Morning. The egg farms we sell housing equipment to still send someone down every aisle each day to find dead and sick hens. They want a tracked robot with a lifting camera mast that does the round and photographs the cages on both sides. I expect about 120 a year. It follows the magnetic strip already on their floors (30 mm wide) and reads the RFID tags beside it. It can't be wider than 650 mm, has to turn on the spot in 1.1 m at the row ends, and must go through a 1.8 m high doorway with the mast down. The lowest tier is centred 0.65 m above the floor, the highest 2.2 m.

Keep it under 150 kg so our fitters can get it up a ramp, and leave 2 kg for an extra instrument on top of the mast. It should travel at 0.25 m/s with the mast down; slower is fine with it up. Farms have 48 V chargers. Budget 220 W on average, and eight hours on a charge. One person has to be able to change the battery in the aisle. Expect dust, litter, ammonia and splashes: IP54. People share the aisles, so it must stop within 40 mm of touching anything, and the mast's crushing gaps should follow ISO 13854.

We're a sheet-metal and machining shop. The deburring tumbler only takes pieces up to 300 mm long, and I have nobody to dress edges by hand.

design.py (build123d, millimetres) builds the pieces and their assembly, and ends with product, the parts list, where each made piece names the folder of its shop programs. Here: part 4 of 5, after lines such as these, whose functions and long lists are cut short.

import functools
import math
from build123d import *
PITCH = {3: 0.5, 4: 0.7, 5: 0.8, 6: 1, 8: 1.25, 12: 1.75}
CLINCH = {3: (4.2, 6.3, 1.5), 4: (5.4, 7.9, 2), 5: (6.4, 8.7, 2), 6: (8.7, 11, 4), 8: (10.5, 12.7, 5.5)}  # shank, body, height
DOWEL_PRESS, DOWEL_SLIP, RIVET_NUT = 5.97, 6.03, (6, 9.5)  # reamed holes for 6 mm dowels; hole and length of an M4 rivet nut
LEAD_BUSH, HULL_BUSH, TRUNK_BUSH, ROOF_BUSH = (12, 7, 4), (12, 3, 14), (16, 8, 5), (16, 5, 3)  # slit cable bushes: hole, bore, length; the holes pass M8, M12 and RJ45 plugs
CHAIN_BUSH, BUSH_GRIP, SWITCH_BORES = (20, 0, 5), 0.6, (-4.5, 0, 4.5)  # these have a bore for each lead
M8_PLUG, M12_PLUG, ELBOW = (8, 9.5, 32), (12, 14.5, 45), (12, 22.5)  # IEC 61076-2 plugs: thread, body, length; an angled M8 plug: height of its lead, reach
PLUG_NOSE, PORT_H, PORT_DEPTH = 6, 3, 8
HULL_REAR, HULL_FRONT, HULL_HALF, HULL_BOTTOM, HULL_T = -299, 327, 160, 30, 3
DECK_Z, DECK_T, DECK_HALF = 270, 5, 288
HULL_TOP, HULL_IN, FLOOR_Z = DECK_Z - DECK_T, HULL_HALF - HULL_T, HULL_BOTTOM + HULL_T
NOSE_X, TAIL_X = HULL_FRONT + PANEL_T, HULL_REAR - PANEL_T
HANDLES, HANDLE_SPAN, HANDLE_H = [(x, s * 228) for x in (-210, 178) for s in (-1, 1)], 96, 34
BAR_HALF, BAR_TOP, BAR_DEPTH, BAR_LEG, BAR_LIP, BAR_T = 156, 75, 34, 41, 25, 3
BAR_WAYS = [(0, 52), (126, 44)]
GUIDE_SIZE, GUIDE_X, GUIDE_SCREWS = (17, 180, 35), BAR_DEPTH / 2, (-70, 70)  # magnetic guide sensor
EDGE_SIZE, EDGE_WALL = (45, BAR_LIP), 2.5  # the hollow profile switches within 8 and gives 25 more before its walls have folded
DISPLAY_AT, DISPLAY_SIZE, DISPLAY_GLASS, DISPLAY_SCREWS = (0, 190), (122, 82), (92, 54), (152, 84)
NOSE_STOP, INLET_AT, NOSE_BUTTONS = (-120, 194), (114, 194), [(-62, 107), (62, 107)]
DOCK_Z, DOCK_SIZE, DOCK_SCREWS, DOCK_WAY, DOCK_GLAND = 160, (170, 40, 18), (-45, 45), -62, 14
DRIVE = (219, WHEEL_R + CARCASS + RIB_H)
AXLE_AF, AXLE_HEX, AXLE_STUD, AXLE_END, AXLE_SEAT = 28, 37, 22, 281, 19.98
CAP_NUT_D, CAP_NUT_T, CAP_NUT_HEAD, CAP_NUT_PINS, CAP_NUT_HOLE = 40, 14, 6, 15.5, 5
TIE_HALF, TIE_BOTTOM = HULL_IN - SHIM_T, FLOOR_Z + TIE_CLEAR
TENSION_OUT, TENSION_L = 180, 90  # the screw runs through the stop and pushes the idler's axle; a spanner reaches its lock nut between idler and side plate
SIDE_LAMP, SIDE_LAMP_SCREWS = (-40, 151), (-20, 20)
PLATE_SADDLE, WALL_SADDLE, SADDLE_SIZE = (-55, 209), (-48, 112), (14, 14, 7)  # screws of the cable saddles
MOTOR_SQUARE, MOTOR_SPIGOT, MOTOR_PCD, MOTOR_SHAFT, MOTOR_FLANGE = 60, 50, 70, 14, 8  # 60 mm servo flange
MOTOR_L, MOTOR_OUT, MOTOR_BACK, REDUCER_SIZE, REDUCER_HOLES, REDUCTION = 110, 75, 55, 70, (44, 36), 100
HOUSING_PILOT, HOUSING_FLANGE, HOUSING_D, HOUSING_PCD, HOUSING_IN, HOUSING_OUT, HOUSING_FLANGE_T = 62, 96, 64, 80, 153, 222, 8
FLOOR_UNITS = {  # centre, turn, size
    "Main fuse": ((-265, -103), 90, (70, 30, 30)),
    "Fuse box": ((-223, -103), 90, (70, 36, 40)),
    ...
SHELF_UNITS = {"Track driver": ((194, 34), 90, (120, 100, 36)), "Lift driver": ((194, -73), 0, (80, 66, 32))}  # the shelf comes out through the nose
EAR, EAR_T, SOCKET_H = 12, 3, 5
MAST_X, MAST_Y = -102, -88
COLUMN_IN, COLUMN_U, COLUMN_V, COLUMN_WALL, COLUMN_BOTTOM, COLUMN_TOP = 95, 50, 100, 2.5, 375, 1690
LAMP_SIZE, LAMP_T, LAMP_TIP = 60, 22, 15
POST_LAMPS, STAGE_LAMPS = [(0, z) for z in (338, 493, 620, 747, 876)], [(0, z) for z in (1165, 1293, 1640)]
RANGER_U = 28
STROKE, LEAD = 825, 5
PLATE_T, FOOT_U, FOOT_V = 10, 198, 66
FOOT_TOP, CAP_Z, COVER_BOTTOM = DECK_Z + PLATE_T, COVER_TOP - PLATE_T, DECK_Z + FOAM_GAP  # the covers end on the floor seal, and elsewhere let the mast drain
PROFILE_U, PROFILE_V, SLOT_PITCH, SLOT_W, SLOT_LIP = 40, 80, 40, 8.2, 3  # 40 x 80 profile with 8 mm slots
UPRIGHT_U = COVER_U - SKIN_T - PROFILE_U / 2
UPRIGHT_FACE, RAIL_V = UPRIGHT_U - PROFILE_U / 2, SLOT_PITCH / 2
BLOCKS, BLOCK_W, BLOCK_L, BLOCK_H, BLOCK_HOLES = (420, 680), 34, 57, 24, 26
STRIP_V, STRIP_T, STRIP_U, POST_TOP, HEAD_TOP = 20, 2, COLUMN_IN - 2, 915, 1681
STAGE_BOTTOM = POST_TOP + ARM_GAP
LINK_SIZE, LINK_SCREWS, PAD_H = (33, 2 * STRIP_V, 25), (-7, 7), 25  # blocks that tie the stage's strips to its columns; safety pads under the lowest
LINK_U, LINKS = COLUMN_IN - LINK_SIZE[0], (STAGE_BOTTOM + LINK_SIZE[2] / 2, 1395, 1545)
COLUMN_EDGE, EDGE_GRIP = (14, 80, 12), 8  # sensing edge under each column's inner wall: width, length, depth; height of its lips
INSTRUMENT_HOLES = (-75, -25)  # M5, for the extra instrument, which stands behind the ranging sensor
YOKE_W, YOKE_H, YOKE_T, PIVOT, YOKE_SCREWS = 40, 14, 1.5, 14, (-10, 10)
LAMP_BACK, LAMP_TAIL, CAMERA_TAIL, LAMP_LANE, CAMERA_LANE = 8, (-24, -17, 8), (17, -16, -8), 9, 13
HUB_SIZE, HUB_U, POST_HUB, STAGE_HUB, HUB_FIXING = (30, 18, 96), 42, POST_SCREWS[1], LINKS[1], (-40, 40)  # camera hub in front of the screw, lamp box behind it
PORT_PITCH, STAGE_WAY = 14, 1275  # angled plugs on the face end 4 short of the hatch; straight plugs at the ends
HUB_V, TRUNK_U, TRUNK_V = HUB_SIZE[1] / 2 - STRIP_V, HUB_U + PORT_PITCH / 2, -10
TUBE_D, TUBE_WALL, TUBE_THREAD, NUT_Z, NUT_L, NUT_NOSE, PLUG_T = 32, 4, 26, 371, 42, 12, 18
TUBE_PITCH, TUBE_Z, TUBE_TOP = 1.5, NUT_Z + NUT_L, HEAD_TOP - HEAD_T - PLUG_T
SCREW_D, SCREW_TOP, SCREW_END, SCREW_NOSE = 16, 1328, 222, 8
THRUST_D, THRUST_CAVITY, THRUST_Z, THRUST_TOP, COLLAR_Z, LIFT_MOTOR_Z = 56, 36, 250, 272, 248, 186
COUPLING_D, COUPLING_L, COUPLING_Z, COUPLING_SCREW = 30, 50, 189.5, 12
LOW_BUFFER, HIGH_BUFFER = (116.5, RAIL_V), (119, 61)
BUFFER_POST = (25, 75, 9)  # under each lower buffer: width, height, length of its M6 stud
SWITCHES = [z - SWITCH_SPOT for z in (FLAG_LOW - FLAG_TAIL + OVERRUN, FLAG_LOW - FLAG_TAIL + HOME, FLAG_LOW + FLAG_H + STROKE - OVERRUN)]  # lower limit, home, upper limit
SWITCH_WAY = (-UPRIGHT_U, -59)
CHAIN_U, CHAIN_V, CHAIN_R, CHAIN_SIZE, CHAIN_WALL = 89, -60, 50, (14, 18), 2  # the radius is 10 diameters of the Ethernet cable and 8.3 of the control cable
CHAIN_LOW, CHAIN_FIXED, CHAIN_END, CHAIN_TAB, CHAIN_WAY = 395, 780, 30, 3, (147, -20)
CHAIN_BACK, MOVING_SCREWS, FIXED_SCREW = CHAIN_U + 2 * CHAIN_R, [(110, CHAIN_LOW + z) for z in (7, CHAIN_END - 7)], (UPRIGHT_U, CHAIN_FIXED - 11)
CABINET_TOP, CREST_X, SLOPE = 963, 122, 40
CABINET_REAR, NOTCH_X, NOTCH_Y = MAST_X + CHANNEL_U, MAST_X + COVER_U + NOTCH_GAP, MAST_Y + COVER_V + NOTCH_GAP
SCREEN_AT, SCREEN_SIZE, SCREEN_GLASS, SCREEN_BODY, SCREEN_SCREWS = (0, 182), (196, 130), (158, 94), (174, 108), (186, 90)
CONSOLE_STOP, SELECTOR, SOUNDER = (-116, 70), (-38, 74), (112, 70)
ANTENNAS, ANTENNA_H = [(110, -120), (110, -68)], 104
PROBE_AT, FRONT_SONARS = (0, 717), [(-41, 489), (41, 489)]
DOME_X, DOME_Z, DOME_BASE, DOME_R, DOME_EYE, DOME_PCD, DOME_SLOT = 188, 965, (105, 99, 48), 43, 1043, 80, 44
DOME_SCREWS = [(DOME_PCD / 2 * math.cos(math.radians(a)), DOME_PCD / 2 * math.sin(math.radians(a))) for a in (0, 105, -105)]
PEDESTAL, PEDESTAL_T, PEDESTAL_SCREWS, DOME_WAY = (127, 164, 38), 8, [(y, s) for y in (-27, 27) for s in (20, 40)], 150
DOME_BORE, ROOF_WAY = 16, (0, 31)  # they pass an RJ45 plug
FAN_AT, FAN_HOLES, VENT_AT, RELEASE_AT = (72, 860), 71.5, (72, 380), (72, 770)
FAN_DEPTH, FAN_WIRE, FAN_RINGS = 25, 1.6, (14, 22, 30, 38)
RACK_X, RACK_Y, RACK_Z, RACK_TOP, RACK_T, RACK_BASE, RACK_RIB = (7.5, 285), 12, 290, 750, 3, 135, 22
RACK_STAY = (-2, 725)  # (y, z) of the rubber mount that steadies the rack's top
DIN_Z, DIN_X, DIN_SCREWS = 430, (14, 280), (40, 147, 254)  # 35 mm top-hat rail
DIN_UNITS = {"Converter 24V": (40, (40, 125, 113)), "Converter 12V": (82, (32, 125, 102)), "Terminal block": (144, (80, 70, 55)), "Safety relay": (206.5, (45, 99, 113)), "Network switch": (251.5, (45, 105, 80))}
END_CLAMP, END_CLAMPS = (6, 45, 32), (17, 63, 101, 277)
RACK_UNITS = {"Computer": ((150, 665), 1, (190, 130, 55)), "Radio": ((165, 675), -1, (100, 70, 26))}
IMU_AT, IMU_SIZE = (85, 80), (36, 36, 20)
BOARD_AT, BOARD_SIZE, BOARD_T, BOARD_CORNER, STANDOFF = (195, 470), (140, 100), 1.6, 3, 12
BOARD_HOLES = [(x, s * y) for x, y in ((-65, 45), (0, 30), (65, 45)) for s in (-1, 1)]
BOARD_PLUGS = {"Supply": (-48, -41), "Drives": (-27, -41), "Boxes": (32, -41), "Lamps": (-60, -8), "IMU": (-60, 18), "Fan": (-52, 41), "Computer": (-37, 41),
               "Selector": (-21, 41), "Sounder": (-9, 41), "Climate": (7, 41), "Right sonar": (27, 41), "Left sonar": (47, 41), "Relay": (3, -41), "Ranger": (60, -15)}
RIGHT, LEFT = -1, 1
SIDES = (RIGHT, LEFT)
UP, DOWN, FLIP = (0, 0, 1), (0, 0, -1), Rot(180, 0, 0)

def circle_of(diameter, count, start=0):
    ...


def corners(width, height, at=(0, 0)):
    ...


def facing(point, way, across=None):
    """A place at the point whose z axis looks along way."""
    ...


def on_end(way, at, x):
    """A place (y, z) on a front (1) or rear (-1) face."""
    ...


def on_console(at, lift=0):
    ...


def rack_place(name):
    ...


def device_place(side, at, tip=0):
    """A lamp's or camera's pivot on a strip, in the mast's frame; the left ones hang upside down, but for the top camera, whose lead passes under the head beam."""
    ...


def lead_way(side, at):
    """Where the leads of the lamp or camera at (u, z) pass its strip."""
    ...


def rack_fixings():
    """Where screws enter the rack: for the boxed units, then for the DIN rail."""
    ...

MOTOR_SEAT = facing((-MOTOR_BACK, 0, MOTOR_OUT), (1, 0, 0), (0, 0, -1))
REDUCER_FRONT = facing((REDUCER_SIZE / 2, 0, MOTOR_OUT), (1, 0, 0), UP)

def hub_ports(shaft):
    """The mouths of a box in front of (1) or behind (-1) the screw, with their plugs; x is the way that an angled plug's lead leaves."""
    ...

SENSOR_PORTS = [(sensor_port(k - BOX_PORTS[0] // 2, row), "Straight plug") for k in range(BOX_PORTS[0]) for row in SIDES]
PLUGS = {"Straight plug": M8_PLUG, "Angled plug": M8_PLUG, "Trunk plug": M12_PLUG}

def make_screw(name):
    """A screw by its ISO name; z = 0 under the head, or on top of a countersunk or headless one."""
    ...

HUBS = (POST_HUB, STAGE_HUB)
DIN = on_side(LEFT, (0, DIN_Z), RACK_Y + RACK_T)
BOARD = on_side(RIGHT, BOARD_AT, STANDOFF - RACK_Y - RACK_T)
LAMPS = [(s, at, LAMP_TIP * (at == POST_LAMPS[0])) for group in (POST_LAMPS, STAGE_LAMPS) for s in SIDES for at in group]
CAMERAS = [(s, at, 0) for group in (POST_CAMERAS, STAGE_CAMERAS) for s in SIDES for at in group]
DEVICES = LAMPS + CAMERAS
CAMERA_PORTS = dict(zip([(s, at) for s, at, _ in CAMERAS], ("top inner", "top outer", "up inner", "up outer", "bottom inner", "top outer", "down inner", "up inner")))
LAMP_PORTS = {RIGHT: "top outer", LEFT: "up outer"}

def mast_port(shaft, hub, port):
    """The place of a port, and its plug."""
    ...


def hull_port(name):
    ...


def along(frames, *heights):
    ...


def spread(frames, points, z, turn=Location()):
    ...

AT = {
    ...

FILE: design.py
    "Stay screw": [on_end(-1, RACK_STAY, CABINET_REAR)],
    "DIN rail": [DIN],
    "DIN rail screw": spread([DIN], [(x, 0) for x in DIN_SCREWS], 1),
    **{name: [DIN * Pos(x, 0)] for name, (x, _) in DIN_UNITS.items()},
    "End clamp": spread([DIN], [(x, 0) for x in END_CLAMPS], 0),
    **{name: [rack_place(name)] for name in RACK_UNITS},
    "Inertial sensor": [Pos(*IMU_AT, RACK_Z + RACK_T)],
    "Unit screw": along(rack_fixings()[:-len(DIN_SCREWS)], EAR_T),
    "Standoff": spread([BOARD], BOARD_HOLES, -STANDOFF),
    "Controller board": [BOARD],
    "Board screw": spread([BOARD], BOARD_HOLES, BOARD_T),
}

# Screws in metal threads, the axles, cap nuts, buffer posts, locknut, ball nut and tube plug get medium threadlocker, which also seals the screws that pass the hull.
SCREWS = {
    "Deck screw": "ISO7380 M6x16", "Handle screw": "ISO7380 M6x16", "Panel screw": "ISO7380 M4x8", "Crossbar screw": "ISO7380 M4x12", "Guide sensor screw": "ISO7380 M4x10",
    "Display screw": "ISO7380 M4x8", "Dock screw": "ISO7380 M4x10", "Floor screw": "ISO4762 M3x6", "Tray screw": "ISO7380 M5x12", "Buffer screw": "ISO7380 M6x10",
    "Battery guide screw": "ISO7380 M4x16", "Driver screw": "ISO4762 M4x10", "Shelf screw": "ISO4762 M5x12", "Saddle screw": "ISO7380 M6x10", "Slider bolt": "ISO4017 M8x20",
    "Tension screw": f"ISO4017 M8x{TENSION_L}", "Inner post screw": "ISO7380 M8x20", "Side plate screw": "ISO7380 M8x20", "Side lamp screw": "ISO7380 M4x10", "Motor screw": "ISO4762 M5x16",
    "Housing screw": "ISO4762 M6x25", "Hub screw": "ISO7380 M6x25", "Rim screw": "ISO7380 M5x40", "Hub cap screw": "ISO7380 M4x12", "Foot screw": "ISO7380 M8x20",
    "Upright screw": "ISO10642 M8x30", "Rail screw": "ISO4762 M4x16", "Switch screw": "ISO7380 M4x12", "Fixed chain screw": "ISO7380 M4x10", "Cover screw": "ISO7380 M4x10",
    "Post bar screw": "ISO10642 M6x20", "Post strip screw": "ISO7380 M4x10", "Mast hub screw": "ISO7380 M3x8", "Pivot screw": "ISO7380 M3x6", "Yoke screw": "ISO7380 M3x5",
    "Thrust housing screw": "ISO10642 M5x20", "Coupling screw": "ISO4026 M4x8", "Stage block screw": "ISO4762 M4x45", "Guide screw": "ISO7380 M4x8", "Block screw": "ISO4762 M4x45",
    "Lug screw": "ISO7380 M4x10", "Moving chain screw": "ISO7380 M4x10", "Stage strip screw": "ISO7380 M4x10", "Head screw": "ISO7380 M4x10", "Plug screw": "ISO4762 M5x20",
    "Cleat screw": "ISO4762 M6x12", "Cabinet screw": "ISO7380 M4x8", "Side panel screw": "ISO7380 M4x8", "Hinge screw": "ISO10642 M4x16", "Door screw": "ISO10642 M4x10", "Lock screw": "ISO7380 M4x8", "Screen screw": "ISO4762 M3x5",
    "Fan screw": "ISO7380 M4x20", "Fan guard screw": "ISO7380 M4x8", "Vent screw": "ISO7380 M4x12", "Pedestal screw": "ISO4762 M4x8", "Dome screw": "ISO7380 M4x16", "Rack screw": "ISO4762 M6x10", "DIN rail screw": "ISO7380 M4x8",
    "Unit screw": "ISO4762 M4x10", "Board screw": "ISO4762 M3x6", "Stay screw": "ISO7380 M6x10", "Top cap screw": "ISO7380 M3x8", "Reader screw": "ISO7380 M3x10",
}
BRIGHT_SCREWS = ("Display screw", "Side plate screw", "Rim screw", "Hub cap screw", "Foot screw", "Cover screw", "Side panel screw", "Hinge screw", "Door screw", "Crossbar screw", "Block screw", "Rail screw",
                 "Saddle screw", "Cabinet screw", "Tension screw", "Top cap screw")


def copies(name, piece=None):
    """The piece at each of its places; a screw is made from its ISO name."""
    piece = piece or make_screw(SCREWS[name])
    return [place * piece for place in AT[name]]


# ======== Wiring
# Leads are tied down every 150 mm, and those of the end panels have 300 mm of slack so that a panel can be laid aside; ties and slack are left out
def run(d, points, body="frame"):
    """The stations of a cable that follows the corner points with bends of three diameters' radius."""
    p = [Vector(*v) for v in points]
    stations = [(p[0], (p[1] - p[0]).normalized())]
    for before, corner, after in zip(p, p[1:], p[2:]):
        a, b = (corner - before).normalized(), (after - corner).normalized()
        leg = 3 * d * math.tan(math.radians(a.get_angle(b)) / 2)
        stations += [(corner - a * leg, a), (corner + b * leg, b)]
    stations.append((p[-1], (p[-1] - p[-2]).normalized()))
    kept = [s for s, later in zip(stations, stations[1:]) if (s[0] - later[0]).length > 0.3] + stations[-1:]
    return [[body, [round(v, 2) for v in point], [round(v, 3) for v in way]] for point, way in kept]


def cable(d, *points, body="frame", colour="black"):
    return {"d": d, "finish": f"{colour} rubber", "through": run(d, points, body)}


def spot(place, x, y, z):
    return tuple((place * Pos(x, y, z)).position)


def mast_points(*points):
    return [(MAST_X + u, MAST_Y + v, z) for u, v, z in points]


def rear_points(*points):
    return mast_points(*[(-u, -v, z) for u, v, z in points])


def plug_end(port):
    """Where the lead leaves the plug on a port."""
    place, plug = port
    return spot(place, ELBOW[1], 0, ELBOW[0]) if plug == "Angled plug" else spot(place, 0, 0, PLUGS[plug][2])


def to_port(port, z):
    """From that height straight up or down into the plug."""
    return [(*plug_end(port)[:2], z), plug_end(port)]


def to_box(name, z):
    return to_port(hull_port(name), z)


def to_stage(shaft, port, z):
    return to_port(mast_port(shaft, STAGE_HUB, port), z)


def post_trunk(shaft, z):
    """From a post box's M12 plug down through the foot, to that height."""
    return to_port(mast_port(shaft, POST_HUB, "bottom outer"), FOOT_TOP + 35)[::-1] + mast_points((shaft * TRUNK_U, TRUNK_V, FOOT_TOP + 10), (shaft * TRUNK_U, TRUNK_V, z))


def camera_lead(side, at):
    """Through the strip, and along a lane of its own to the hub."""
    (u, z), hub = lead_way(side, at), HUBS[at[1] > POST_TOP]
    inside = mast_points(spot(device_place(side, at), *CAMERA_TAIL), (u, side * CAMERA_LANE, z))
    return cable(3, *inside, *to_port(mast_port(1, hub, CAMERA_PORTS[side, at]), z - math.copysign(22, z - hub)), body="stage" if hub == STAGE_HUB else "frame")


def lamp_leads(side, lamps, hub, body):
    """One lead feeds the strip's top lamp, and each lamp feeds the next below it; the two leads of a lamp lie one over the other in its bush."""
    def through_strip(at, rise):
        (u, v, height), (_, z) = spot(device_place(side, at, LAMP_TIP * (at == POST_LAMPS[0])), *LAMP_TAIL), lead_way(side, at)
        return mast_points((u, v, height + rise), (u, side * LAMP_LANE, z + rise))

    top = through_strip(lamps[-1], 1.6)
    links = [through_strip(upper, -1.6) + through_strip(lower, 1.6 * (lower != lamps[0]))[::-1] for lower, upper in zip(lamps, lamps[1:])]
    return [cable(3, *points, body=body) for points in (top + to_port(mast_port(-1, hub, LAMP_PORTS[side]), top[1][2]), *links)]


def sensing_leads():
    """Each column's edge is in series with the pad above it, and each pad plugs into the stage's lamp box."""
    pad, way = STAGE_BOTTOM - PAD_H / 2, STAGE_WAY - 5.5
    edge = [(COLUMN_IN + 5, -10, COLUMN_BOTTOM + EDGE_GRIP), (COLUMN_IN + 5, -10, way - 250), (112, 0, way - 200), (112, 0, way), (TRUNK_U, 0, way), (TRUNK_U, 0, pad), (LINK_U, 0, pad)]
    front, rear = (mast_points((s * LINK_U, HUB_V, pad), (s * TRUNK_U, HUB_V, pad), (s * TRUNK_U, HUB_V, 1235)) for s in (1, -1))
    front += mast_points((42, 3, 1290), (24, 3, 1320), (24, 3, 1341), (12, 18, 1341), (-14, 18, 1341)) + to_stage(-1, "down inner", 1341)
    return [cable(3, *points, body="stage", colour="yellow") for points in (mast_points(*edge), rear_points(*edge), front, rear + to_stage(-1, "bottom inner", 1275))]


def switch_lead(k):
    """A lift switch's lead keeps to the rear upright's face, out of the flag's way, until it is below the lowest switch."""
    z, lane, face, bore = SWITCHES[k], -UPRIGHT_U - 8 - 4 * k, -PROFILE_V / 2 - 4, -UPRIGHT_U - SWITCH_BORES[k]
    beside = [(lane, face, z - 45), (lane, face, SWITCHES[0] - 30)] if k else []
    return mast_points((-UPRIGHT_U, face, z - 15), (-UPRIGHT_U, face, z - 22), *beside, (bore, SWITCH_WAY[1], SWITCHES[0] - 60 - 10 * k), (bore, SWITCH_WAY[1], 229 - 5 * k))


def board_plug(name, out=0):
    return spot(BOARD, *BOARD_PLUGS[name], BOARD_T + out)


def to_plug(name, out=30):
    return board_plug(name, out), board_plug(name)


def from_console(at, depth, clear=20):
    return spot(on_console(at), 0, 0, -depth), spot(on_console(at), 0, 0, -depth - clear)


CHAIN_RISE = max(CHAIN_FIXED, CHAIN_LOW + STROKE / 2) + CHAIN_END + 20
TRUNK_WAY = STAGE_WAY + 1.5


def chain_loop(v):
    stations = [("stage", CHAIN_U, CHAIN_LOW + CHAIN_END, UP), ("frame", CHAIN_U, CHAIN_RISE, UP), ("frame", CHAIN_U + CHAIN_R, CHAIN_RISE + CHAIN_R, (-1, 0, 0)),
                ("frame", CHAIN_BACK, CHAIN_RISE, DOWN), ("frame", CHAIN_BACK, CHAIN_FIXED + CHAIN_END, DOWN)]
    return [[body, rear_points((u, v, z))[0], way] for body, u, z, way in stations]


def stage_trunk(d, side, from_plug, lane, hull_z, onward, colour):
    """One of the stage's two cables, which lie side by side: down the rear column in a lane (u, v), under its wall into the chain, then down the upright into the hull."""
    bush, chain, foot, turn = side * 4.2, CHAIN_V + side * 3.4, CHAIN_WAY[1] + side * 3.7, COLUMN_BOTTOM - 10
    moving = rear_points((COLUMN_IN - 20, bush, TRUNK_WAY), (lane[0], bush, TRUNK_WAY), (lane[0], bush, STAGE_WAY - 50), (*lane, STAGE_WAY - 150), (*lane, turn), (CHAIN_U, chain, turn), (CHAIN_U, chain, CHAIN_LOW))
    fixed = rear_points((CHAIN_BACK, chain, CHAIN_FIXED), (CHAIN_BACK, chain, CHAIN_FIXED - 40), (UPRIGHT_FACE - 3.5, chain, CHAIN_FIXED - 90), (UPRIGHT_FACE - 3.5, foot, CHAIN_FIXED - 160),
                        (UPRIGHT_FACE - 3.5, foot, FOOT_TOP + 40), (CHAIN_WAY[0] + 4, foot, FOOT_TOP + 10), (CHAIN_WAY[0] + 4, foot, hull_z))
    return {"d": d, "finish": f"{colour} rubber", "through": run(d, from_plug + moving, "stage") + chain_loop(chain) + run(d, fixed + onward)}

@functools.cache
def harness():
    nose, tail, edge, guide = NOSE_X + BAR_DEPTH + 5, TAIL_X - BAR_DEPTH - 5, BAR_TOP - EDGE_SIZE[1], GUIDE_X - GUIDE_SIZE[0] / 2
    power = functools.partial(cable, colour="orange")
    return [
        # 48 V on single cores of 6 mm2: battery, main fuse, isolator, fuse box, contactor, track driver; and the return
        power(6, (-273, -45, 135), (-273, -126, 135), (-273, -126, 63)),
        power(6, (-257, -88, 63), (-257, -88, 140), (-268, -92, 165), (-268, -92, 192)),
        power(6, (-268, -112, 192), (-268, -112, 160), (-232, -103, 140), (-232, -103, 73)),
        power(6, (-214, -103, 73), (-214, -103, 105), (-165, -103, 105), (-165, -103, 83)),
        power(6, (-149, -103, 83), (-149, -103, 150), (-149, -126, 194), (88, -126, 194), (88, -2, 194), (144, -2, 194)),
        cable(6, (-273, -45, 174), (-273, -78, 174), (-232, -78, 174), (-232, -78, 73)),
        cable(6, (-232, -126, 73), (-232, -126, 194), (-190, -137, 194), (100, -137, 194), (100, -14, 194), (144, -14, 194)),
        # on to the lift driver: 48 V on 2 x 1.5 mm2; CAN, 24 V and both torque-off channels
        power(8, (225, -8, 204), (225, -8, 232), (225, -58, 232), (225, -58, 200)),
        cable(6, (165, -12, 204), (165, -12, 226), (165, -52, 226), (165, -52, 200)),
        # motors: 4 x 1 mm2 and a brake pair; encoders
        *[power(8, (134, s * 37, DRIVE[1]), (134, s * 12, DRIVE[1]), (85, s * 12, DRIVE[1]), (85, s * 12, 180), (144, s * 12, 180)) for s in SIDES],
        *[cable(4, (66, s * 37, DRIVE[1]), (66, s * 24, DRIVE[1]), *onward, (144, onward[-1][1], 180)) for s, onward in ((RIGHT, [(66, -24, 150), (66, 0, 180)]), (LEFT, [(66, 24, 180)]))],
        power(8, (-64, MAST_Y, 156), (-20, MAST_Y, 156), (30, -83, 182), (154, -83, 182)),
        cable(4, (-64, MAST_Y, 88), (-50, MAST_Y, 88), (-50, -70, 130), (30, -70, 182), (154, -70, 182)),
        *[cable(3, *switch_lead(k), (185 - 10 * k, MAST_Y + SWITCH_WAY[1], 229 - 5 * k), (185 - 10 * k, -98, 229 - 5 * k), (185 - 10 * k, -98, 200)) for k in range(3)],
        # charging on 2 x 2.5 mm2 and a pilot core: inlet and dock to the charge relay, and on to the fuse box
        power(9, (300, *INLET_AT), (37, *INLET_AT), (37, -103, 125), (-30, -103, 125), (-30, -103, 73)),
        power(9, (TAIL_X + 10, DOCK_WAY, DOCK_Z), (-195, DOCK_WAY, DOCK_Z), (-178, -126, 120), (-21, -126, 120), (-21, -126, 73)),
        power(9, (-39, -126, 73), (-39, -126, 103), (-214, -126, 103), (-214, -126, 73)),
        # to the safety relay, each on a cable of its own: stop button, both edges, contactor, torque-off inputs, both lit buttons, the inlet's pilot
        cable(4, (295, *NOSE_STOP), (272, *NOSE_STOP), (272, -120, 248), (272, 71, 248), (165, 71, 248), (165, 71, 306), (220, 71, 306), (220, 71, 380.5), colour="yellow"),
        cable(3, (nose, 126, edge), (nose, 126, edge - 10.5), (NOSE_X + 10, 126, 44), (305, 126, 44), (290, 132, 80), (290, 132, 238), (250, 80, 238), (161, 80, 238), (161, 80, 306), (210, 92, 306), (210, 92, 380.5), colour="yellow"),
        cable(3, (tail, -126, edge), (tail, -126, edge - 10.5), (TAIL_X - 10, -126, 44), (-283, -126, 44), (-283, 147, 44), (-240, 147, 44), (-215, 147, 103), (40, 147, 103), (40, 147, 238), (153, 130, 238), (153, 87, 238), (153, 87, 314), (196, 104, 314), (196, 104, 380.5), colour="yellow"),
        cable(4, (-165, -84, 83), (-165, -84, 213), (-140, -138, 213), (150, -138, 213), (150, 76, 213), (150, 76, 320), (196, 76, 320), (196, 76, 380.5), colour="yellow"),
        cable(4, (164, 62, 204), (164, 62, 306), (210, 50, 306), (210, 50, 380.5), colour="yellow"),
        *[cable(3, (303, y, z), (290, y, z), (290, y, 254), (250, way, 254), (x, way, 254), (x, way, 298), (224, relay, 298), (224, relay, 380.5), colour="yellow")
          for (y, z), (x, way, relay) in zip(NOSE_BUTTONS, ((170, 66, 60), (168, 79, 82)))],
        cable(3, (-39, -78, 73), (-39, -78, 110), (40, -78, 110), (40, 128, 110), (40, 128, 230), (161, 120, 230), (161, 87, 230), (161, 87, 298), (222, 100, 298), (222, 100, 380.5), colour="yellow"),
        # front sensor box: display, guide sensor, tag reader, and the bus from the board
        cable(4, (HULL_FRONT - 20, 18, 190), *to_box("display", 190)),
        cable(3, (NOSE_X + guide, *BAR_WAYS[0]), (310, *BAR_WAYS[0]), (310, 0, 102), *to_box("front guide", 102)),
        cable(4, (205, 0, 58), (205, 0, 105), *to_box("tag reader", 105)),
        cable(5, *to_box("board", 160)[::-1], (280, -76, 225), (209, -76, 225), (209, -76, 350), (227, -45, 390), *to_plug("Boxes", 46)),
        # rear sensor box: guide sensor, sonars, the battery's data, side lamps, charge relay, and the bus from the front box
        cable(3, (TAIL_X - guide, *BAR_WAYS[0]), (-274, *BAR_WAYS[0]), (-274, 141, 52), (-240, 141, 52), (-215, 141, 102), *to_box("rear guide", 102)),
        cable(3, (-280, 100, 110), (-271, 100, 110), (-271, 141, 110), *to_box("left sonar", 110)),
        cable(3, (-280, -100, 110), (-271, -100, 110), (-271, -20, 117), (-271, 141, 117), *to_box("right sonar", 117)),
        cable(3, (-273, -5, 150), (-273, 141, 150), (-215, 141, 124), *to_box("battery", 124)),
        cable(3, (SIDE_LAMP[0], 256, SIDE_LAMP[1]), (SIDE_LAMP[0], 141, SIDE_LAMP[1]), *to_box("left lamp", SIDE_LAMP[1])),
        cable(3, (SIDE_LAMP[0], -256, SIDE_LAMP[1]), (SIDE_LAMP[0], -114, SIDE_LAMP[1]), (46, -114, 165), (52, 123, 165), *to_box("right lamp", 165)),
        cable(3, (-21, -78, 73), (-21, -78, 102), (40, -78, 102), (40, 123, 102), *to_box("charge relay", 102)),
        cable(5, plug_end(hull_port("bus in")), (180, 123, 72), (230, 36, 72), plug_end(hull_port("bus out"))),
        # hull to cabinet: CAN, 24 V for the drivers' logic and brakes, the converters' 48 V, the post's two trunks
        cable(5, (205, -14, 204), (205, -14, 225), (196, -64, 235), (196, -64, 300), (168, -64, 345), (168, -35, 390), *to_plug("Drives", 36)),
        cable(5, (156, 56, 204), (156, 56, 395)),
        power(7, (-214, -80, 73), (-214, -80, 207), (-160, -126, 207), (100, -126, 207), (100, 56, 207), (143, 56, 207), (143, 56, 395)),
        cable(8, *post_trunk(1, 231), (80, MAST_Y + TRUNK_V, 231), (80, 64.5, 231), (137, 64.5, 231), (137, 64.5, 325), (128, 40, 365), (128, 40, 395)),
        cable(8, *post_trunk(-1, 250), (-151, -130, 222), (62, -130, 222), (62, 75.5, 222), (137, 75.5, 222), (137, 75.5, 330), (116, 56, 368), (116, 56, 395)),
        # mast: cameras, lamps, pads and edges, ranging sensor, 24 V from the stage's lamp box to its hub
        *[camera_lead(side, at) for side, at, _ in CAMERAS],
        *[lead for side in SIDES for level in ((POST_LAMPS, POST_HUB, "frame"), (STAGE_LAMPS, STAGE_HUB, "stage")) for lead in lamp_leads(side, *level)],
        *sensing_leads(),
        cable(3, *mast_points((RANGER_U, 0, HEAD_TOP - 20), (RANGER_U, 0, 1615), (12, 18, 1595), (-18, 18, 1575)), *to_stage(-1, "up inner", 1555), body="stage"),
        cable(3, *to_stage(-1, "top inner", 1490)[::-1], *mast_points((-14, -18, 1490), (14, -18, 1490)), *to_stage(1, "top inner", 1490), body="stage"),
        # through the energy chain to the terminal block: the control cable, 8 x 0.25 mm2, and the Ethernet cable, both rated for a radius of 50
        stage_trunk(6, 1, to_stage(-1, "bottom outer", TRUNK_WAY)[::-1], (126, -34), 241, [(-200, -130, 241), (94, -130, 241), (94, 84, 241), (144, 84, 241), (144, 84, 340), (172, 56, 375), (172, 56, 395)], "black"),
        stage_trunk(5, -1, [plug_end(mast_port(1, STAGE_HUB, "across")), *mast_points((21, 13, STAGE_HUB), (10, 19, STAGE_HUB), (-14, 19, STAGE_HUB), (-TRUNK_U, 13, STAGE_HUB), (-TRUNK_U, 13, TRUNK_WAY))], (136, -42), 248,
                    [(-170, -130, 248), (149.7, -130, 248), (149.7, 66, 248), (149.7, 66, 335), (149.7, 38, 372), (149.7, 38, 395)], "blue"),
        {"d": CHAIN_SIZE[0], "finish": "black plastic", "through": chain_loop(CHAIN_V)},  # the energy chain
        # left face of the rack: converters, relay, switch, computer
        power(6, (40, 40, 492.5), (40, 40, 530), (125, 40, 530), (125, 40, 465)),
        power(5, (82, 52, 492.5), (82, 52, 512), (114, 52, 512), (114, 52, 465)),
        cable(5, (213, 56, 479.5), (213, 56, 500), (177, 56, 500), (177, 56, 465)),
        cable(4, (190, 86, 479.5), (190, 86, 497), (163, 58, 497), (163, 58, 465), colour="yellow"),  # the stage's two sensing loops
        *[cable(5, (243 + 10 * k, 44 - 14 * k, 482.5), (243 + 10 * k, 44 - 14 * k, 512 + 8 * k), (170, 44 - 14 * k, 512 + 8 * k), (170, 44 - 14 * k, 465), colour="blue") for k in (0, 1)],
        cable(4, (255, 34, 377.5), (255, 34, 355), (172, 34, 355), (172, 34, 395)),
        cable(5, (138, 56, 465), (138, 56, 600)),
        cable(5, (243, 58, 482.5), (243, 58, 520), (230, 50, 570), (230, 50, 600), colour="blue"),
        # through the rack to its right face
        cable(5, (150, 38, 465), (150, 38, 556), (150, -28, 556), (104, -32, 530), (104, -32, 462), *to_plug("Lamps", 33)),
        cable(4, (158, 28, 465), (158, 28, 551), (158, -40, 551), (120, -44, 520), (120, -44, 429), *to_plug("Supply", 45)),
        cable(4, (194, 72, 479.5), (194, 72, 549), (194, -54, 549), *to_plug("Relay", 55)),
        cable(3, (180, 37, 465), (180, 37, 564), (180, -16, 564), (255, -16, 564), *to_plug("Ranger", 17.4)),
        cable(4, (172, 40, 600), (172, 40, 561), (172, -20, 561), (158, -20, 545), *to_plug("Computer", 21)),
        cable(5, (266, 40, 482.5), (266, 40, 556), (225, 40, 556), (225, -8, 556), (225, -8, 580), (205, -2, 615), (205, -2, 640), colour="blue"),
        cable(3, (85, 80, 313), (85, 80, 340), (200, 110, 340), (296, 110, 340), (296, -60, 340), (296, -60, 488), (135, -60, 488), board_plug("IMU")),
        # console and front
        cable(4, *from_console(CONSOLE_STOP, 35), (130, -90, 800), (130, 100, 800), (130, 100, 560), (213, 100, 530), (213, 100, 479.5), colour="yellow"),
        cable(4, (CABINET_REAR + 35, *RELEASE_AT), (32, *RELEASE_AT), (32, 112, 600), (196, 112, 530), (196, 112, 479.5), colour="yellow"),
        cable(3, *from_console(SELECTOR, 35), (174, -36, 780), *to_plug("Selector", 37)),
        cable(3, *from_console(SOUNDER, 30), (186, -42, 800), *to_plug("Sounder", 43)),
        cable(5, *from_console((45, SCREEN_AT[1] - 30), 30), (190, 50, 770), (190, 50, 730)),
        cable(5, (DOME_WAY, 0, DOME_Z), spot(on_console(ROOF_WAY), 0, 0, 6.6), spot(on_console(ROOF_WAY), 0, 0, -22), (DOME_WAY - 17, 20, 880), (141, 80, 770), (266, 84, 600), (266, 76, 520), (266, 76, 482.5), colour="blue"),
        *[cable(3, (x, y, CABINET_TOP - 9), (x, y, 860), (160 + 20 * k, -6, 770), (160 + 20 * k, -6, 710)) for k, (x, y) in enumerate(ANTENNAS)],
        cable(4, (NOSE_X - 18, -18, PROBE_AT[1] - 25), (NOSE_X - 18, -18, 620), (202, -30, 590), *to_plug("Climate", 31)),
        cable(3, (308, *FRONT_SONARS[0]), (290, *FRONT_SONARS[0]), (250, -45, 511), (222, -45, 511), board_plug("Right sonar")),
        cable(3, (308, *FRONT_SONARS[1]), (294, *FRONT_SONARS[1]), (294, -25, 511), (242, -25, 511), board_plug("Left sonar")),
        cable(3, (-10, FAN_AT[0] - 40, FAN_AT[1] - 20), (-10, 0, FAN_AT[1] - 20), (110, -5, 780), (125, -26, 740), (143, -22, 630), (143, -16.6, 590), *to_plug("Fan", 18)),
    ]


def with_sockets(name, unit):
    """The bought unit with a keyed socket wherever one of the cables ends on it."""
    box, own = unit.bounding_box(), AT[name][0].inverse()
    ends = [(lead["d"], own * facing(lead["through"][k][1], Vector(*lead["through"][k][2]) * way)) for lead in harness() for k, way in ((0, 1), (-1, -1))]
    with BuildPart() as wired:
        add(unit)
        for d, place in ends:
            if all(low - 0.1 < v < high + 0.1 for low, v, high in zip(box.min, place.position, box.max)) and unit.distance_to(place.position) < d / 2 + 1:
                with BuildSketch(Plane(place)):
                    Circle(d / 2 + 1.4)
                    Rectangle(d / 2 + 2.2, 1.5, align=(Align.MIN, Align.CENTER))
                    Circle(d / 2, mode=Mode.SUBTRACT)
                extrude(amount=SOCKET_H)
    return wired.part


def with_bores(name, bush):
    """The bought bush with a bore for each cable that passes through its last copy."""
    reach, own = bush.bounding_box().max.X, AT[name][-1].inverse()
    with BuildPart() as bored:
        add(bush)
        for lead in harness():
            points = [spot(own, *point) for _, point, _ in lead["through"]]
            for a, b in zip(points, points[1:]):
                if a[2] * b[2] < 0 and max(math.hypot(*a[:2]), math.hypot(*b[:2])) < reach:
                    with Locations(a[:2]):
                        Hole(lead["d"] / 2)
    return bored.part


# ======== Materials, bodies and order of assembly
STEEL, ALU, SHEET_ALU, ACETAL, STAINLESS = "mild steel S235", "aluminium 6061-T6", "aluminium 5052-H32", "acetal (POM)", "stainless steel 303"
BLACK, GREY, DARK = "#1d1e20 paint", "#a9a9a6 paint", "#3a4244 paint"
MADE = {  # material, finish
    **dict.fromkeys(("Hull tub", "Idler plate", "Drive plate", "Tension stop"), ("structural steel S355", BLACK)),
    **dict.fromkeys(("Slider", "Idler axle"), ("structural steel S355", "blackened steel")),
    **dict.fromkeys(("Front frame", "Rear frame", "Deck", "Battery tray", "Hub cap"), (STEEL, BLACK)),
    **dict.fromkeys(("Cleat", "Slot bar", "Stop lug", "Clamp ring"), (STEEL, "zinc steel")),
    **dict.fromkeys(("Nose panel", "Rear panel", "Side plate"), (SHEET_ALU, BLACK)),
    **dict.fromkeys(("Hood", "Cabinet back", "Right side", "Left side", "Side panel", "Service door", "Mast cover", "Cover wing", "Right rear cover", "Left rear cover"), (SHEET_ALU, GREY)),
    **dict.fromkeys(("Right post strip", "Left post strip", "Right stage strip", "Left stage strip", "Hatch", "Crossbar"), (SHEET_ALU, DARK)),
    **dict.fromkeys(("Tie bar", "Post bar", "Block seat", "Thrust tube", "Tube plug", "Thrust housing", "Stage block", "Buffer post"), (ALU, "aluminium")),
    **dict.fromkeys(("Mast foot", "Head beam", "Bearing housing", "Side post"), (ALU, BLACK)),
    **dict.fromkeys(("Roller", "Sprocket drum", "Wheel disc"), (ACETAL, "#242527 plastic")),
    **dict.fromkeys(("Cap nut", "Seal sleeve", "Screw collar"), (STAINLESS, "stainless steel")),
    "Roller sleeve": ("stainless steel 304", "stainless steel"),
    **dict.fromkeys(("Rack", "Driver shelf"), (SHEET_ALU, "aluminium")),
    **dict.fromkeys(("Drive shaft", "Wheel hub", "Stub axle"), ("steel C45", "blackened steel")),
    "Upright": ("aluminium 6063-T6", "aluminium"), "Column": ("aluminium 6063-T6", GREY), "Top cap": (ALU, GREY), "Yoke": ("steel DC01", "blackened steel"),
    **dict.fromkeys(("Nose gasket", "Rear gasket", "Door gasket", "Front mast seal", "Side mast seal"), ("foam", "black rubber")),  # soft EPDM foam, self-adhesive
    **dict.fromkeys(("Guide ring", "Battery mat", "Battery guide"), (ACETAL, "white plastic")),
    **dict.fromkeys(("Screw guard", "Guard cap"), ("PVC", "#3a4244 plastic")),
    "Finger skirt": ("rubber EPDM", "#3a4244 rubber"), "Wiper": ("rubber NBR", "black rubber"), "Dome pedestal": ("ASA", "#55575a plastic"), "Controller board": ("FR4", "green"),
    **dict.fromkeys(("Floor seal", "Pedestal gasket"), ("foam", "black rubber")), "Tie shim": ("stainless steel 304", "stainless steel"),
    "Reader plate": (ACETAL, "black plastic"),
}


def thread(male, d, start, end, pitch=None):
    return {"male": male, "d": d, "pitch": pitch or PITCH[d], "from": list(start), "to": list(end)}


def axial(male, d, first, last, pitch=None):
    return [thread(male, d, (0, 0, first), (0, 0, last), pitch)]


def taps(d, points, first, last, frame=Location()):
    return [thread(False, d, spot(frame, x, y, first), spot(frame, x, y, last)) for x, y in points]


def side_taps(d, first, last):
    return [thread(False, d, (s * first, 0, 0), (s * last, 0, 0)) for s in SIDES]


def port_threads(ports):
    return [thread(False, PLUGS[plug][0], spot(mouth, 0, 0, 0), spot(mouth, 0, 0, -PORT_DEPTH), 1) for mouth, plug in ports]


def bought(name, finish, grams, threads=(), **more):
    return {"bought": name, "finish": finish, "grams": grams, **({"threads": list(threads)} if threads else {}), **more}


REDUCER = f"right-angle planetary reducer {REDUCTION}:1, 80 frame, 20 mm keyed hollow output"
TRACK_MOTOR = "brushless servo motor 48 V 200 W 3000 rpm 0.64 Nm 5.5 A, with 24 V spring brake and incremental encoder"
LIFT_SERVO = "brushless servo motor 48 V 200 W 3000 rpm 0.64 Nm 5.5 A, with 24 V spring brake and absolute encoder"
BALL_SCREW = "ball screw 16 x 5 with machined ends and M26 x 1.5 nut with wipers and grease nipple"
DOME_UNIT = "pan-tilt dome camera with stepper motors, PoE 48 V 9 W"
SCREEN, DISPLAY, DOCK, HINGE, CAM_LOCK = "7 inch panel touchscreen 12 V 6 W", "4.3 inch status display 24 V 2 W", "charging contact block 60 V 20 A with pilot contact", "surface hinge 50 mm, 180 degrees", "quarter-turn lock M18 with T-handle and detent"
BOUGHT = {
    "Track": bought("corded rubber track 100 wide, 39 lugs at 40 pitch", "#1b1b1c rubber", 2300, material="rubber NR"),
    "Reducer": bought(REDUCER, "aluminium", 1900, taps(6, circle_of(HOUSING_PCD, 4, 45), HULL_IN, HULL_IN - 13) + taps(5, circle_of(MOTOR_PCD, 4, 45), 0, 12, MOTOR_SEAT)
                      + taps(5, corners(*REDUCER_HOLES), 0, -10, REDUCER_FRONT)),
    "Reducer output": bought(REDUCER, "steel", 650), "Reducer input": bought(REDUCER, "steel", 80),
    "Track motor": bought(TRACK_MOTOR, "black paint", 1230), "Track motor shaft": bought(TRACK_MOTOR, "steel", 70),
    "Lift motor": bought(LIFT_SERVO, "black paint", 1230), "Lift motor shaft": bought(LIFT_SERVO, "steel", 70),
    **{f"{use} bearing {ring}": {"bought": f"BEARING {size}"} for use, size in (("Roller", 6004), ("Drive", 6205), ("Guide", 698)) for ring in ("inner", "outer")},
    **{f"Thrust bearing {ring}": bought("sealed angular-contact ball bearing 7001-2RS, 12 x 28 x 8", "steel", grams, material="bearing steel 100Cr6") for ring, grams in (("inner", 7), ("outer", 14))},
    "Circlip": bought("circlip DIN 472 52 x 2", "blackened steel", 8, material="spring steel", flexible=True),
    "Shaft seal": bought("radial shaft seal 32 x 52 x 7", "black rubber", 14, material="rubber NBR"),
    "Reducer key": bought("parallel key DIN 6885 A 6 x 6 x 28", "steel", 8), "Hub key": bought("parallel key DIN 6885 A 8 x 7 x 32", "steel", 13),
    "Deck nut": {"bought": "CLINCH M6"}, "Cabinet nut": {"bought": "CLINCH M4"}, "Rack nut": {"bought": "CLINCH M4"}, "Vent nut": {"bought": "CLINCH M4"}, "Standoff": {"bought": "STANDOFF M3x12"}, "Pedestal insert": {"bought": "INSERT M4x8"},
    "Mount nut": {"bought": "CLINCH M6"}, "Shelf nut": {"bought": "CLINCH M4"}, "Cleat nut": {"bought": "CLINCH M4"}, "Yoke nut": {"bought": "CLINCH M3"}, "Panel standoff": {"bought": "STANDOFF M4x8"},
    "Foot nut": bought("self-clinching nut M8 for a 10.5 hole", "zinc steel", 3.5, axial(False, 8, CLINCH[8][2], -0.9)),
    "Foot dowel": {"bought": "ISO2338 6x14"}, "Screw locknut": {"bought": "ISO4035 M12x1"}, "Antenna nut": {"bought": "ISO4035 M6"}, "Guide washer": {"bought": "ISO7089 M4"},
    "Slider washer": {"bought": "ISO7089 M8"}, "Tension nut": {"bought": "ISO4032 M8"}, "Stay nut": {"bought": "ISO4032 M6"}, "Reader nut": {"bought": "ISO4032 M3"},
    "Lock washer": bought("wide washer ISO 7093 M4", "steel", 0.6),
    "Handle": bought("bar handle, 96 mm centres", "black paint", 110, taps(6, [(s * HANDLE_SPAN / 2, 0) for s in SIDES], 0, 12), material=ALU),
    **{name: bought("split cable entry for a 50 mm hole, IP54, bored to suit its cables", "black rubber", grams, material="rubber EPDM") for name, grams in (("Signal entry", 44), ("Power entry", 39))},
    "Wall grommet": bought("slit grommet for a 12 mm hole in a 3 mm wall", "black rubber", 1.5, material="rubber EPDM"),
    "Drain valve": bought("duckbill drain valve for a 12 mm hole", "black rubber", 1.5, material="rubber EPDM"),
    **{name: bought(f"slit cable bush for a {size[0]} mm hole, {size[1]} mm bore", "black rubber", grams, material="rubber EPDM") for name, size, grams in (("Lead bush", LEAD_BUSH, 0.7), ("Hull bush", HULL_BUSH, 1.8), ("Trunk bush", TRUNK_BUSH, 1.3), ("Roof bush", ROOF_BUSH, 1))},
    **{name: bought(f"slit cable bush for a 20 mm hole, {count} bores", "black rubber", 2.2, material="rubber EPDM") for name, count in (("Chain bush", "two"), ("Column bush", "three"))},
    **{name: bought(what, "black plastic", grams, axial(True, PLUGS[name][0], 0, -PLUG_NOSE, 1))
       for name, what, grams in (("Straight plug", "moulded cable plug M8 x 1, straight", 5), ("Angled plug", "moulded cable plug M8 x 1, angled", 5), ("Trunk plug", "moulded cable plug M12 x 1, straight", 15))},
    "Switch bush": bought("slit cable bush for a 16 mm hole, three 3 mm bores", "black rubber", 1.5, material="rubber EPDM"),
    "Cable saddle": bought("cable tie saddle, M6 inside", "black plastic", 2, axial(False, 6, 0, SADDLE_SIZE[2]), material="PA6-GF30"),
    **dict.fromkeys(("Rivet nut", "Cover nut"), bought("blind rivet nut M4, flush head", "zinc steel", 1.2, axial(False, 4, 0, -RIVET_NUT[1]))),
    "Guide sensor": bought("magnetic guide sensor, 16 points, 24 V", "black plastic", 190, taps(4, [(0, y) for y in GUIDE_SCREWS], 0, -8)),
    "Contact edge": bought("self-adhesive safety contact edge 25 x 45, actuation 8, overtravel 25, 8.2 kOhm, 24 V", "#2c2d2f rubber", 150, material="rubber EPDM"),
    "Column edge": bought("miniature safety contact edge 14 x 12 with edge grip, 8.2 kOhm, 24 V", "#2c2d2f rubber", 13, material="rubber EPDM"),
    "Safety pad": bought("self-adhesive pressure-sensitive safety bumper 25 deep, four-wire, 24 V", "#2c2d2f rubber", 20, material="foam"),
    "Status display": bought(DISPLAY, "#38393c plastic", 200, taps(4, corners(*DISPLAY_SCREWS), 0, -5)), "Display glass": bought(DISPLAY, "#7db4f0 plastic", 12),
    "Touchscreen": bought(SCREEN, "#3f4143 plastic", 520, taps(3, corners(*SCREEN_SCREWS), 0, 4.5)), "Screen glass": bought(SCREEN, "#c4c6c6 plastic", 40),
    "Stop button": bought("emergency stop button 22 mm, two break contacts", "#b5302a plastic", 55, axial(True, 22, 0, -14, 1)),
    "Lit button": bought("illuminated push button 22 mm, two make contacts, 24 V", "#cfe0ff plastic", 30, axial(True, 22, 0, -14, 1)),
    "Charging inlet": bought("charging socket 60 V 20 A with pilot pin and spring cap", "#b9bbbc plastic", 60, axial(True, 22, 0, -14, 1)),
    "Isolator": bought("battery isolator switch 60 V 100 A", "#b5302a plastic", 150, axial(True, 22, 0, 14, 1)),
    "Mode selector": bought("selector switch 22 mm, three positions", "black plastic", 40, axial(True, 22, 0, -14, 1)),
    "Release switch": bought("key switch 22 mm, two contacts, 24 V", "black plastic", 50, axial(True, 22, 0, -14, 1)),
    "Sounder": bought("panel sounder with beacon 22 mm, 24 V", "#c9d3df plastic", 45, axial(True, 22, 0, -14, 1)),
    "Button nut": bought("panel nut M22 x 1", "steel", 6, axial(False, 22, 0, 4, 1)), "Barrel nut": bought("panel nut M18 x 1", "steel", 4, axial(False, 18, 0, 4, 1)),
    "Sonar": bought("ultrasonic sensor M18, 0.1 to 1 m, 24 V", "black plastic", 25, axial(True, 18, 0, -20, 1)),
    "Dock block": bought(DOCK, "black plastic", 150, taps(4, [(y, 0) for y in DOCK_SCREWS], 0, 9)), "Dock contact": bought(DOCK, "nickel", 17), "Dock pilot": bought(DOCK, "nickel", 5),
    "Battery": bought("LiFePO4 battery pack 48 V 40 Ah with BMS protection, thermistor and RS-485 charge gauge", "#27415f paint", 19000),
    "Battery buffer": bought("rubber buffer 25 x 35, M6 inside", "black rubber", 28, axial(False, 6, 0, 10), material="rubber NR"),
    "Track driver": bought("two-channel servo driver 48 V, 2 x 8 A, 2 x 15 A peak, with inrush limiter, two-channel safe torque off, 24 V logic and brake input", "aluminium", 550),
    "Lift driver": bought("servo driver 48 V 8 A, 15 A peak, with inrush limiter, two-channel safe torque off, limit inputs, 24 V logic and brake input", "aluminium", 280),
    "Contactor": bought("DC contactor 60 V 80 A with mirror contact, 24 V coil", "black plastic", 280), "Main fuse": bought("bolt-down fuse 40 A 80 V in its holder", "black plastic", 90),
    "Fuse box": bought("fuse box 80 V with return bar, fuses 25 A and 10 A", "black plastic", 130),
    "Charge relay": bought("charging relay 60 V 25 A, two inputs with blocking diodes, pilot coils and signal contacts", "black plastic", 180),
    **dict.fromkeys(("Rear sensor box", "Front sensor box"), bought("RS-485 input and output box 24 V, ten M8 ports", "yellow plastic", 150, port_threads(SENSOR_PORTS))),
    "Tag reader": bought("RFID tag reader 24 V 2 W", "black plastic", 140),
    "Rail": bought("profile rail EGR15 x 1240, rust-proofed", "steel", 1550, material="hardened shaft steel"),
    "Guide block": bought("linear guide block EGH15CA, rust-proofed, with double seals and lifetime lubricator", "steel", 150, taps(4, corners(BLOCK_HOLES, BLOCK_HOLES), BLOCK_H, BLOCK_H - 7), material="bearing steel 100Cr6"),
    "Slot nut": bought("T-slot nut with spring ball, slot 8, M4", "zinc steel", 11, axial(False, 4, 1.5, -4)),
    "Lift switch": bought("flat inductive proximity switch 24 V, 4 mm range", "yellow plastic", 15),
    "Fixed chain end": bought("energy chain end link, fixed", "black plastic", 12, material="PA6-GF30"), "Moving chain end": bought("energy chain end link, moving", "black plastic", 8, material="PA6-GF30"),
    "Low buffer": bought("rubber buffer 25 x 30, M6 stud", "black rubber", 24, axial(True, 6, 0, -9), material="rubber NR"),
    "High buffer": bought("rubber buffer 15 x 20, M4 stud", "black rubber", 7, axial(True, 4, 0, -9), material="rubber NR"),
    "Rubber mount": bought("anti-vibration mount 25 x 20, M6", "black rubber", 26, axial(True, 6, 0, -10) + axial(False, 6, 20, 11), material="rubber NR"),
    "Rack stay": bought("anti-vibration mount 25 x 30, M6 inside and stud", "black rubber", 32, axial(False, 6, 0, 10) + axial(True, 6, 30, 40), material="rubber NR"),
    "Ball screw": bought(BALL_SCREW, "steel", 1550, axial(True, 12, COLLAR_Z - 8, COLLAR_Z + 2, 1) + axial(False, 4, SCREW_TOP + 5.8, SCREW_TOP - 4.2), material="hardened shaft steel"),
    "Ball nut": bought(BALL_SCREW, "steel", 200, axial(True, TUBE_THREAD, NUT_L, NUT_L + NUT_NOSE, TUBE_PITCH), material="bearing steel 100Cr6"),
    "Lift coupling": bought("jaw coupling 30 x 50, 7.5 Nm, keyed bores 14 and 8", "aluminium", 65, [thread(False, 4, (-COUPLING_D / 2, 0, COUPLING_SCREW), (-MOTOR_SHAFT / 2, 0, COUPLING_SCREW))], material=ALU),
    "Breather": bought("felt filter sleeve 35 x 39 x 30", "#55575a felt", 2, material="felt"),
    "Column cap": bought("ribbed end cap for 100 x 50 tube", "#a9a9a6 plastic", 24, material="LDPE"),
    "Mast lamp": bought("square LED lamp 24 V 4 W, 60 x 60, swivel boss, with loop-through lead", "white plastic", 85, side_taps(3, YOKE_W / 2, YOKE_W / 2 - 7)),
    "Side lamp": bought("square LED lamp 24 V 4 W, 60 x 60, flat back", "white plastic", 75, taps(4, [(x, 0) for x in SIDE_LAMP_SCREWS], 0, 8)),
    "Cage camera": bought("Ethernet camera 24 V 2 W, 4 megapixel", "black plastic", 60, side_taps(3, YOKE_W / 2, YOKE_W / 2 - 7)),
    **{name: bought(what, "black plastic", 110, [thread(False, 3, (0, -HUB_SIZE[1] / 2, z), (0, 7 - HUB_SIZE[1] / 2, z)) for z in HUB_FIXING] + port_threads(hub_ports(shaft).values()))
       for name, shaft, what in (("Mast hub", 1, "sealed Ethernet switch 24 V 2 W, 30 wide, eight M8 ports and an M12"), ("Lamp box", -1, "passive breakout box 24 V 2 A, 30 wide, eight-pole M12 trunk to eight M8 ports"))},
    "Ranging sensor": bought("laser ranging sensor M12 x 1, 24 V, 0 to 10 V output", "stainless steel", 40, axial(True, 12, 0, -20, 1)),
    "Fixed leaf": bought(HINGE, "black paint", 40, material="zinc"), "Door leaf": bought(HINGE, "black paint", 40, material="zinc"),
    "Lock body": bought(CAM_LOCK, "chrome", 22, axial(True, 18, 0, -11, 1), material="zinc"), "Lock barrel": bought(CAM_LOCK, "black paint", 55, axial(False, 4, -13.9, -5.9), material="zinc"),
    "Lock cam": bought("cranked cam for a quarter-turn lock", "zinc steel", 36),
    "Climate sensor": bought("climate sensor 24 V: temperature, humidity, ammonia, carbon dioxide", "white plastic", 140, axial(True, 22, 0, 10, 1)),
    "Probe cap": bought("sintered filter cap M22 x 1", "stainless steel", 40, axial(False, 22, 0, 12, 1)),
    "Antenna": bought("Wi-Fi rod antenna, bulkhead mount", "black plastic", 15, axial(True, 6, 0, -9)),
    "Fan": bought("fan 24 V 2 W, 80 x 80 x 25", "black plastic", 85, taps(4, corners(FAN_HOLES, FAN_HOLES), 0, FAN_DEPTH)), "Fan filter": bought("fan guard with filter mat, 80 mm", "black plastic", 25),
    "Fan guard": bought("wire finger guard, 80 mm", "chrome", 15),
    "Dome base": bought(DOME_UNIT, "#ecebe8 plastic", 330, taps(4, DOME_SCREWS, 0, 9)), "Dome turret": bought(DOME_UNIT, "#1d1e20 plastic", 170), "Dome eye": bought(DOME_UNIT, "#121214 plastic", 120),
    "DIN rail": bought("DIN rail 35 x 7.5 x 266", "zinc steel", 95, material="galvanised steel DX51D"),
    "End clamp": bought("DIN-rail end clamp, 6 wide, screw type", "grey plastic", 9, material="PA6"),
    "Converter 24V": bought("DIN-rail DC converter 48 V to 24 V 240 W", "aluminium", 760), "Converter 12V": bought("DIN-rail DC converter 48 V to 12 V 120 W", "aluminium", 510),
    "Terminal block": bought("DIN-rail terminal and fuse block with two Ethernet couplers", "grey plastic", 260), "Safety relay": bought("configurable two-channel safety relay 24 V, four 8.2 kOhm edge inputs, reset and override inputs, delayed and status outputs", "yellow plastic", 260),
    "Network switch": bought("DIN-rail Ethernet switch 24 V 6 W, eight ports with 48 V PoE", "#27415f paint", 380),
    "Computer": bought("fanless industrial computer 12 V 45 W", "#4a4d52 paint", 1500), "Radio": bought("Wi-Fi client radio, PoE 48 V 5 W", "#27415f paint", 220),
    "Inertial sensor": bought("nine-axis inertial sensor 5 V", "red paint", 40),
}
NUT_THREAD = axial(True, 12, AXLE_END - HULL_HALF - CAP_NUT_T + 1.5, AXLE_END - HULL_HALF, 1)
PLANNED_THREADS = {
    "Stub axle": axial(True, 12, -3, -AXLE_STUD) + NUT_THREAD,
    "Idler axle": NUT_THREAD,
    "Cap nut": axial(False, 12, 0, CAP_NUT_T, 1),
    "Tie bar": [thread(False, 12, (0, s * TIE_HALF, 0), (0, s * (TIE_HALF - 22), 0)) for s in SIDES],
    "Thrust tube": axial(False, TUBE_THREAD, 0, 16, TUBE_PITCH) + axial(False, TUBE_THREAD, TUBE_TOP - TUBE_Z, TUBE_TOP - TUBE_Z - 16, TUBE_PITCH),
    "Tube plug": axial(True, TUBE_THREAD, -3, -NUT_NOSE, TUBE_PITCH),
    "Buffer post": axial(True, 6, -2, -BUFFER_POST[2]),
    "Mast foot": taps(6, [(s * LOW_BUFFER[0], s * LOW_BUFFER[1]) for s in SIDES], PLATE_T, 0),
    "Head beam": taps(5, [(u, 0) for u in INSTRUMENT_HOLES], 0, -10),
}


def named(name, numbers=None):
    """The copies of a piece: all, or those of the given numbers."""
    numbers = range(1, len(AT[name]) + 1) if numbers is None else [numbers] if isinstance(numbers, int) else numbers
    return [f"{name}-{n}" for n in numbers]


def every(*names):
    return [copy for name in names for copy in named(name)]


def share(name, k, parts=2):
    """The numbers of the k-th of so many equal shares of a piece's copies."""
    size = len(AT[name]) // parts
    return range(k * size + 1, (k + 1) * size + 1)


def shares(k, *names, parts=2):
    return [copy for name in names for copy in named(name, share(name, k, parts))]


def plugs(low, high):
    """The plugs between two heights."""
    return [f"{name}-{n}" for name in PLUGS for n, place in enumerate(AT[name], 1) if low < place.position.Z < high]


def put(names, way=None, travel=60):
    return {"put": names if isinstance(names, list) else [names], **({"from": [round(v, 4) for v in way], "travel": travel} if way else {})}


def lead(names, *moves):
    """A step whose way in has several straight moves, given from the place outward."""
    return {"put": names, "path": moves}


def axis_of(place):
    return tuple(round(v, 4) + 0.0 for v in Plane(place).z_dir)


def fit(name, numbers=None, travel=None, way=1):
    """Steps that bring copies in along their own axes, from the head's side (way 1) or the other."""
    travel = travel or (int(SCREWS[name].split("x")[1]) + 2 if name in SCREWS else 60)
    steps = {}
    for copy in named(name, numbers):
        steps.setdefault(axis_of(AT[name][int(copy.rpartition("-")[2]) - 1]), []).append(copy)
    return [put(names, [way * v for v in axis], travel) for axis, names in steps.items()]


def plug_in(low, high, *ways):
    """Steps for the plugs between two heights whose sockets look those ways."""
    looks = lambda copy: axis_of(AT[copy.rpartition("-")[0]][int(copy.rpartition("-")[2]) - 1])
    return [put([copy for copy in plugs(low, high) if looks(copy) == way], way, 25) for way in ways]


def group(name, steps, way, travel):
    return [{"group": name, "steps": steps}, put("@" + name, way, travel)]


def device_numbers(lamps, side=None):
    """Where the post's or the stage's lamps and cameras stand in DEVICES."""
    on_post = lambda at: at[1] < POST_TOP
    return [k for k, (s, at, _) in enumerate(DEVICES) if on_post(at) == (lamps is POST_LAMPS) and side in (s, None)]


def device_name(k):
    return f"Mast lamp-{k + 1}" if k < len(LAMPS) else f"Cage camera-{k + 1 - len(LAMPS)}"


def device_copies(k):
    return [device_name(k), f"Yoke-{k + 1}", f"Lead bush-{k + 1}", *named("Pivot screw", (2 * k + 1, 2 * k + 2)), *named("Yoke screw", (2 * k + 1, 2 * k + 2)), *named("Yoke nut", (2 * k + 1, 2 * k + 2))]


def fit_devices(lamps, side):
    steps = fit("Lead bush", [k + 1 for k in device_numbers(lamps, side)], 8)
    for k in device_numbers(lamps, side):
        pair = (2 * k + 1, 2 * k + 2)
        steps += group(f"swivel {k + 1}", [put(f"Yoke-{k + 1}"), *fit("Yoke nut", pair, 25), put(device_name(k), (0, side, 0), 30), *fit("Pivot screw", pair)], (0, side, 0), 50) + fit("Yoke screw", pair)
    return steps


def fit_bearing(use, n, way):
    return put([f"{use} bearing inner-{n}", f"{use} bearing outer-{n}"], way, 120)

def side_steps(k):
    """One track unit, from the geared motor outward."""
    side, n = SIDES[k], k + 1
    out, inward = (0, side, 0), (0, -side, 0)
    steps = group(f"geared motor {n}", [put([f"Reducer-{n}", f"Reducer output-{n}", f"Reducer input-{n}"]), put([f"Track motor-{n}", f"Track motor shaft-{n}"], (-1, 0, 0), 40), *fit("Motor screw", share("Motor screw", k, 3))], UP, 200)
    steps += group(f"cartridge {n}", [put(f"Drive shaft-{n}"), fit_bearing("Drive", 2 * k + 1, inward), fit_bearing("Drive", 2 * k + 2, out), put(f"Bearing housing-{n}", inward, 120), put(f"Circlip-{n}", out, 70),
                                      put(f"Seal sleeve-{n}", out, 70), put(f"Shaft seal-{n}", out, 70), *fit("Reducer key", n, 20), *fit("Hub key", n, 20)], out, 60)
    steps += fit("Housing screw", share("Housing screw", k))
    steps += group(f"drive wheel {n}", [put(f"Wheel hub-{n}"), put(f"Sprocket drum-{n}", out, 80), *fit("Clamp ring", n, 30), *fit("Hub screw", share("Hub screw", k))], out, 80)
    steps += fit("Hub cap", n, 10) + fit("Hub cap screw", share("Hub cap screw", k))
    steps += group(f"idler carrier {n}", [put(f"Slider-{n}"), put(f"Idler axle-{n}", out, 20)], out, 20) + fit("Slider washer", share("Slider washer", k), 10) + fit("Slider bolt", share("Slider bolt", k))
    steps += [put(f"Tension nut-{n}", out, 20), *fit("Tension screw", n)]
    for r in share("Roller", k):
        steps += group(f"roller {r}", [put(f"Roller-{r}"), fit_bearing("Roller", 2 * r - 1, inward), put(f"Roller sleeve-{r}", out, 80), fit_bearing("Roller", 2 * r, out)], out, 90)
    steps += fit("Cap nut", share("Cap nut", k), 12)
    steps += [{"put": [f"Track-{n}"], "in_place": "wound"}]  # the endless track is pushed on from the side, with the idler slack and the wheel disc off
    steps += fit("Wheel disc", n, 45) + fit("Rim screw", share("Rim screw", k))
    steps += group(f"side plate {n}", [put(f"Side plate-{n}"), *fit("Side lamp", n, 15), *fit("Side lamp screw", share("Side lamp screw", k)), *fit("Cable saddle", 2 * n, 15), *fit("Saddle screw", 2 * n)], out, 40)
    return steps + fit("Side plate screw", share("Side plate screw", k))


def panel_steps(k, panel):
    """Closes the nose (0) or the tail (1) with its fitted panel and its crossbar."""
    n, out = k + 1, (-1 if k else 1, 0, 0)
    bar = [put(f"Crossbar-{n}"), put(f"Guide sensor-{n}", DOWN, 50), *fit("Guide sensor screw", share("Guide sensor screw", k)), put(f"Contact edge-{n}", out, 20)]
    return [*group(("nose", "tail")[k], panel, out, 50), *fit("Panel screw", share("Panel screw", k)), *group(f"crossbar {n}", bar, out, 30), *fit("Crossbar screw", share("Crossbar screw", k))]


def chassis_steps():
    nose = [put("Nose panel-1"), put(["Status display-1", "Display glass-1"], (-1, 0, 0), 20), *fit("Display screw"), *fit("Stop button", 1), *fit("Lit button"), *fit("Charging inlet"), *fit("Button nut", range(1, 5))]
    frames = [step for k, (name, way) in enumerate((("Front frame", 1), ("Rear frame", -1))) for step in group(name.lower(), [put(name + "-1"), *fit("Panel standoff", share("Panel standoff", k), 10, -1)], (way, 0, 0), 20)]
    deck = [put("Deck-1"), *fit("Foot nut", travel=10), *fit("Mount nut", travel=10), *fit("Handle", travel=10), *fit("Handle screw"), *fit("Signal entry", travel=15), *fit("Power entry", travel=15), *fit("Switch bush", travel=10),
            *fit("Foot dowel", travel=15), put(named("Battery guide"), DOWN, 20), *fit("Battery guide screw")]
    shelf = [put("Driver shelf-1"), *fit("Shelf nut", travel=8), put(every(*SHELF_UNITS), UP, 20), *fit("Driver screw")]
    reader = [put("Reader plate-1"), *fit("Tag reader", travel=20), *fit("Reader screw"), *fit("Reader nut", travel=30)]
    return [
        put("Hull tub-1"), *frames, put(named("Idler plate"), UP, 180), *fit("Drive plate", travel=40), *fit("Tension stop", travel=20), *fit("Deck nut", travel=10),
        put("Nose gasket-1", (1, 0, 0), 10), put("Rear gasket-1", (-1, 0, 0), 10), *fit("Hull bush", travel=15), *fit("Wall grommet", travel=15), *fit("Drain valve", travel=20), *fit("Cable saddle", (1, 3), 15), *fit("Saddle screw", (1, 3)),
        put(named("Tie bar"), UP, 250), *fit("Stub axle", travel=30), put(named("Tie shim"), UP, 40), *fit("Side post", travel=20), *fit("Inner post screw"), put(every(*FLOOR_UNITS), UP, 250),
        *group("reader", reader, UP, 250), *fit("Floor screw"), *plug_in(0, DECK_Z, UP),
        put("Battery tray-1", UP, 220), *fit("Tray screw"), put("Battery mat-1", UP, 220),
        *side_steps(0), *side_steps(1), *group("drivers", shelf, (1, 0, 0), 200), *fit("Shelf screw"), *panel_steps(0, nose), *group("deck", deck, UP, 30), *fit("Deck screw"),
    ]


def battery_steps():
    """The battery goes in last, from the rear, as it does when it is changed."""
    tail = [put("Rear panel-1"), *fit("Isolator", way=-1), *fit("Button nut", 5), *fit("Sonar", (1, 2)), *fit("Barrel nut", (1, 2)), put(every("Dock block", "Dock contact", "Dock pilot"), (-1, 0, 0), 20), *fit("Dock screw"),
            *fit("Battery buffer", travel=20), *fit("Buffer screw")]
    return [put("Battery-1", (-1, 0, 0), 360), *panel_steps(1, tail)]
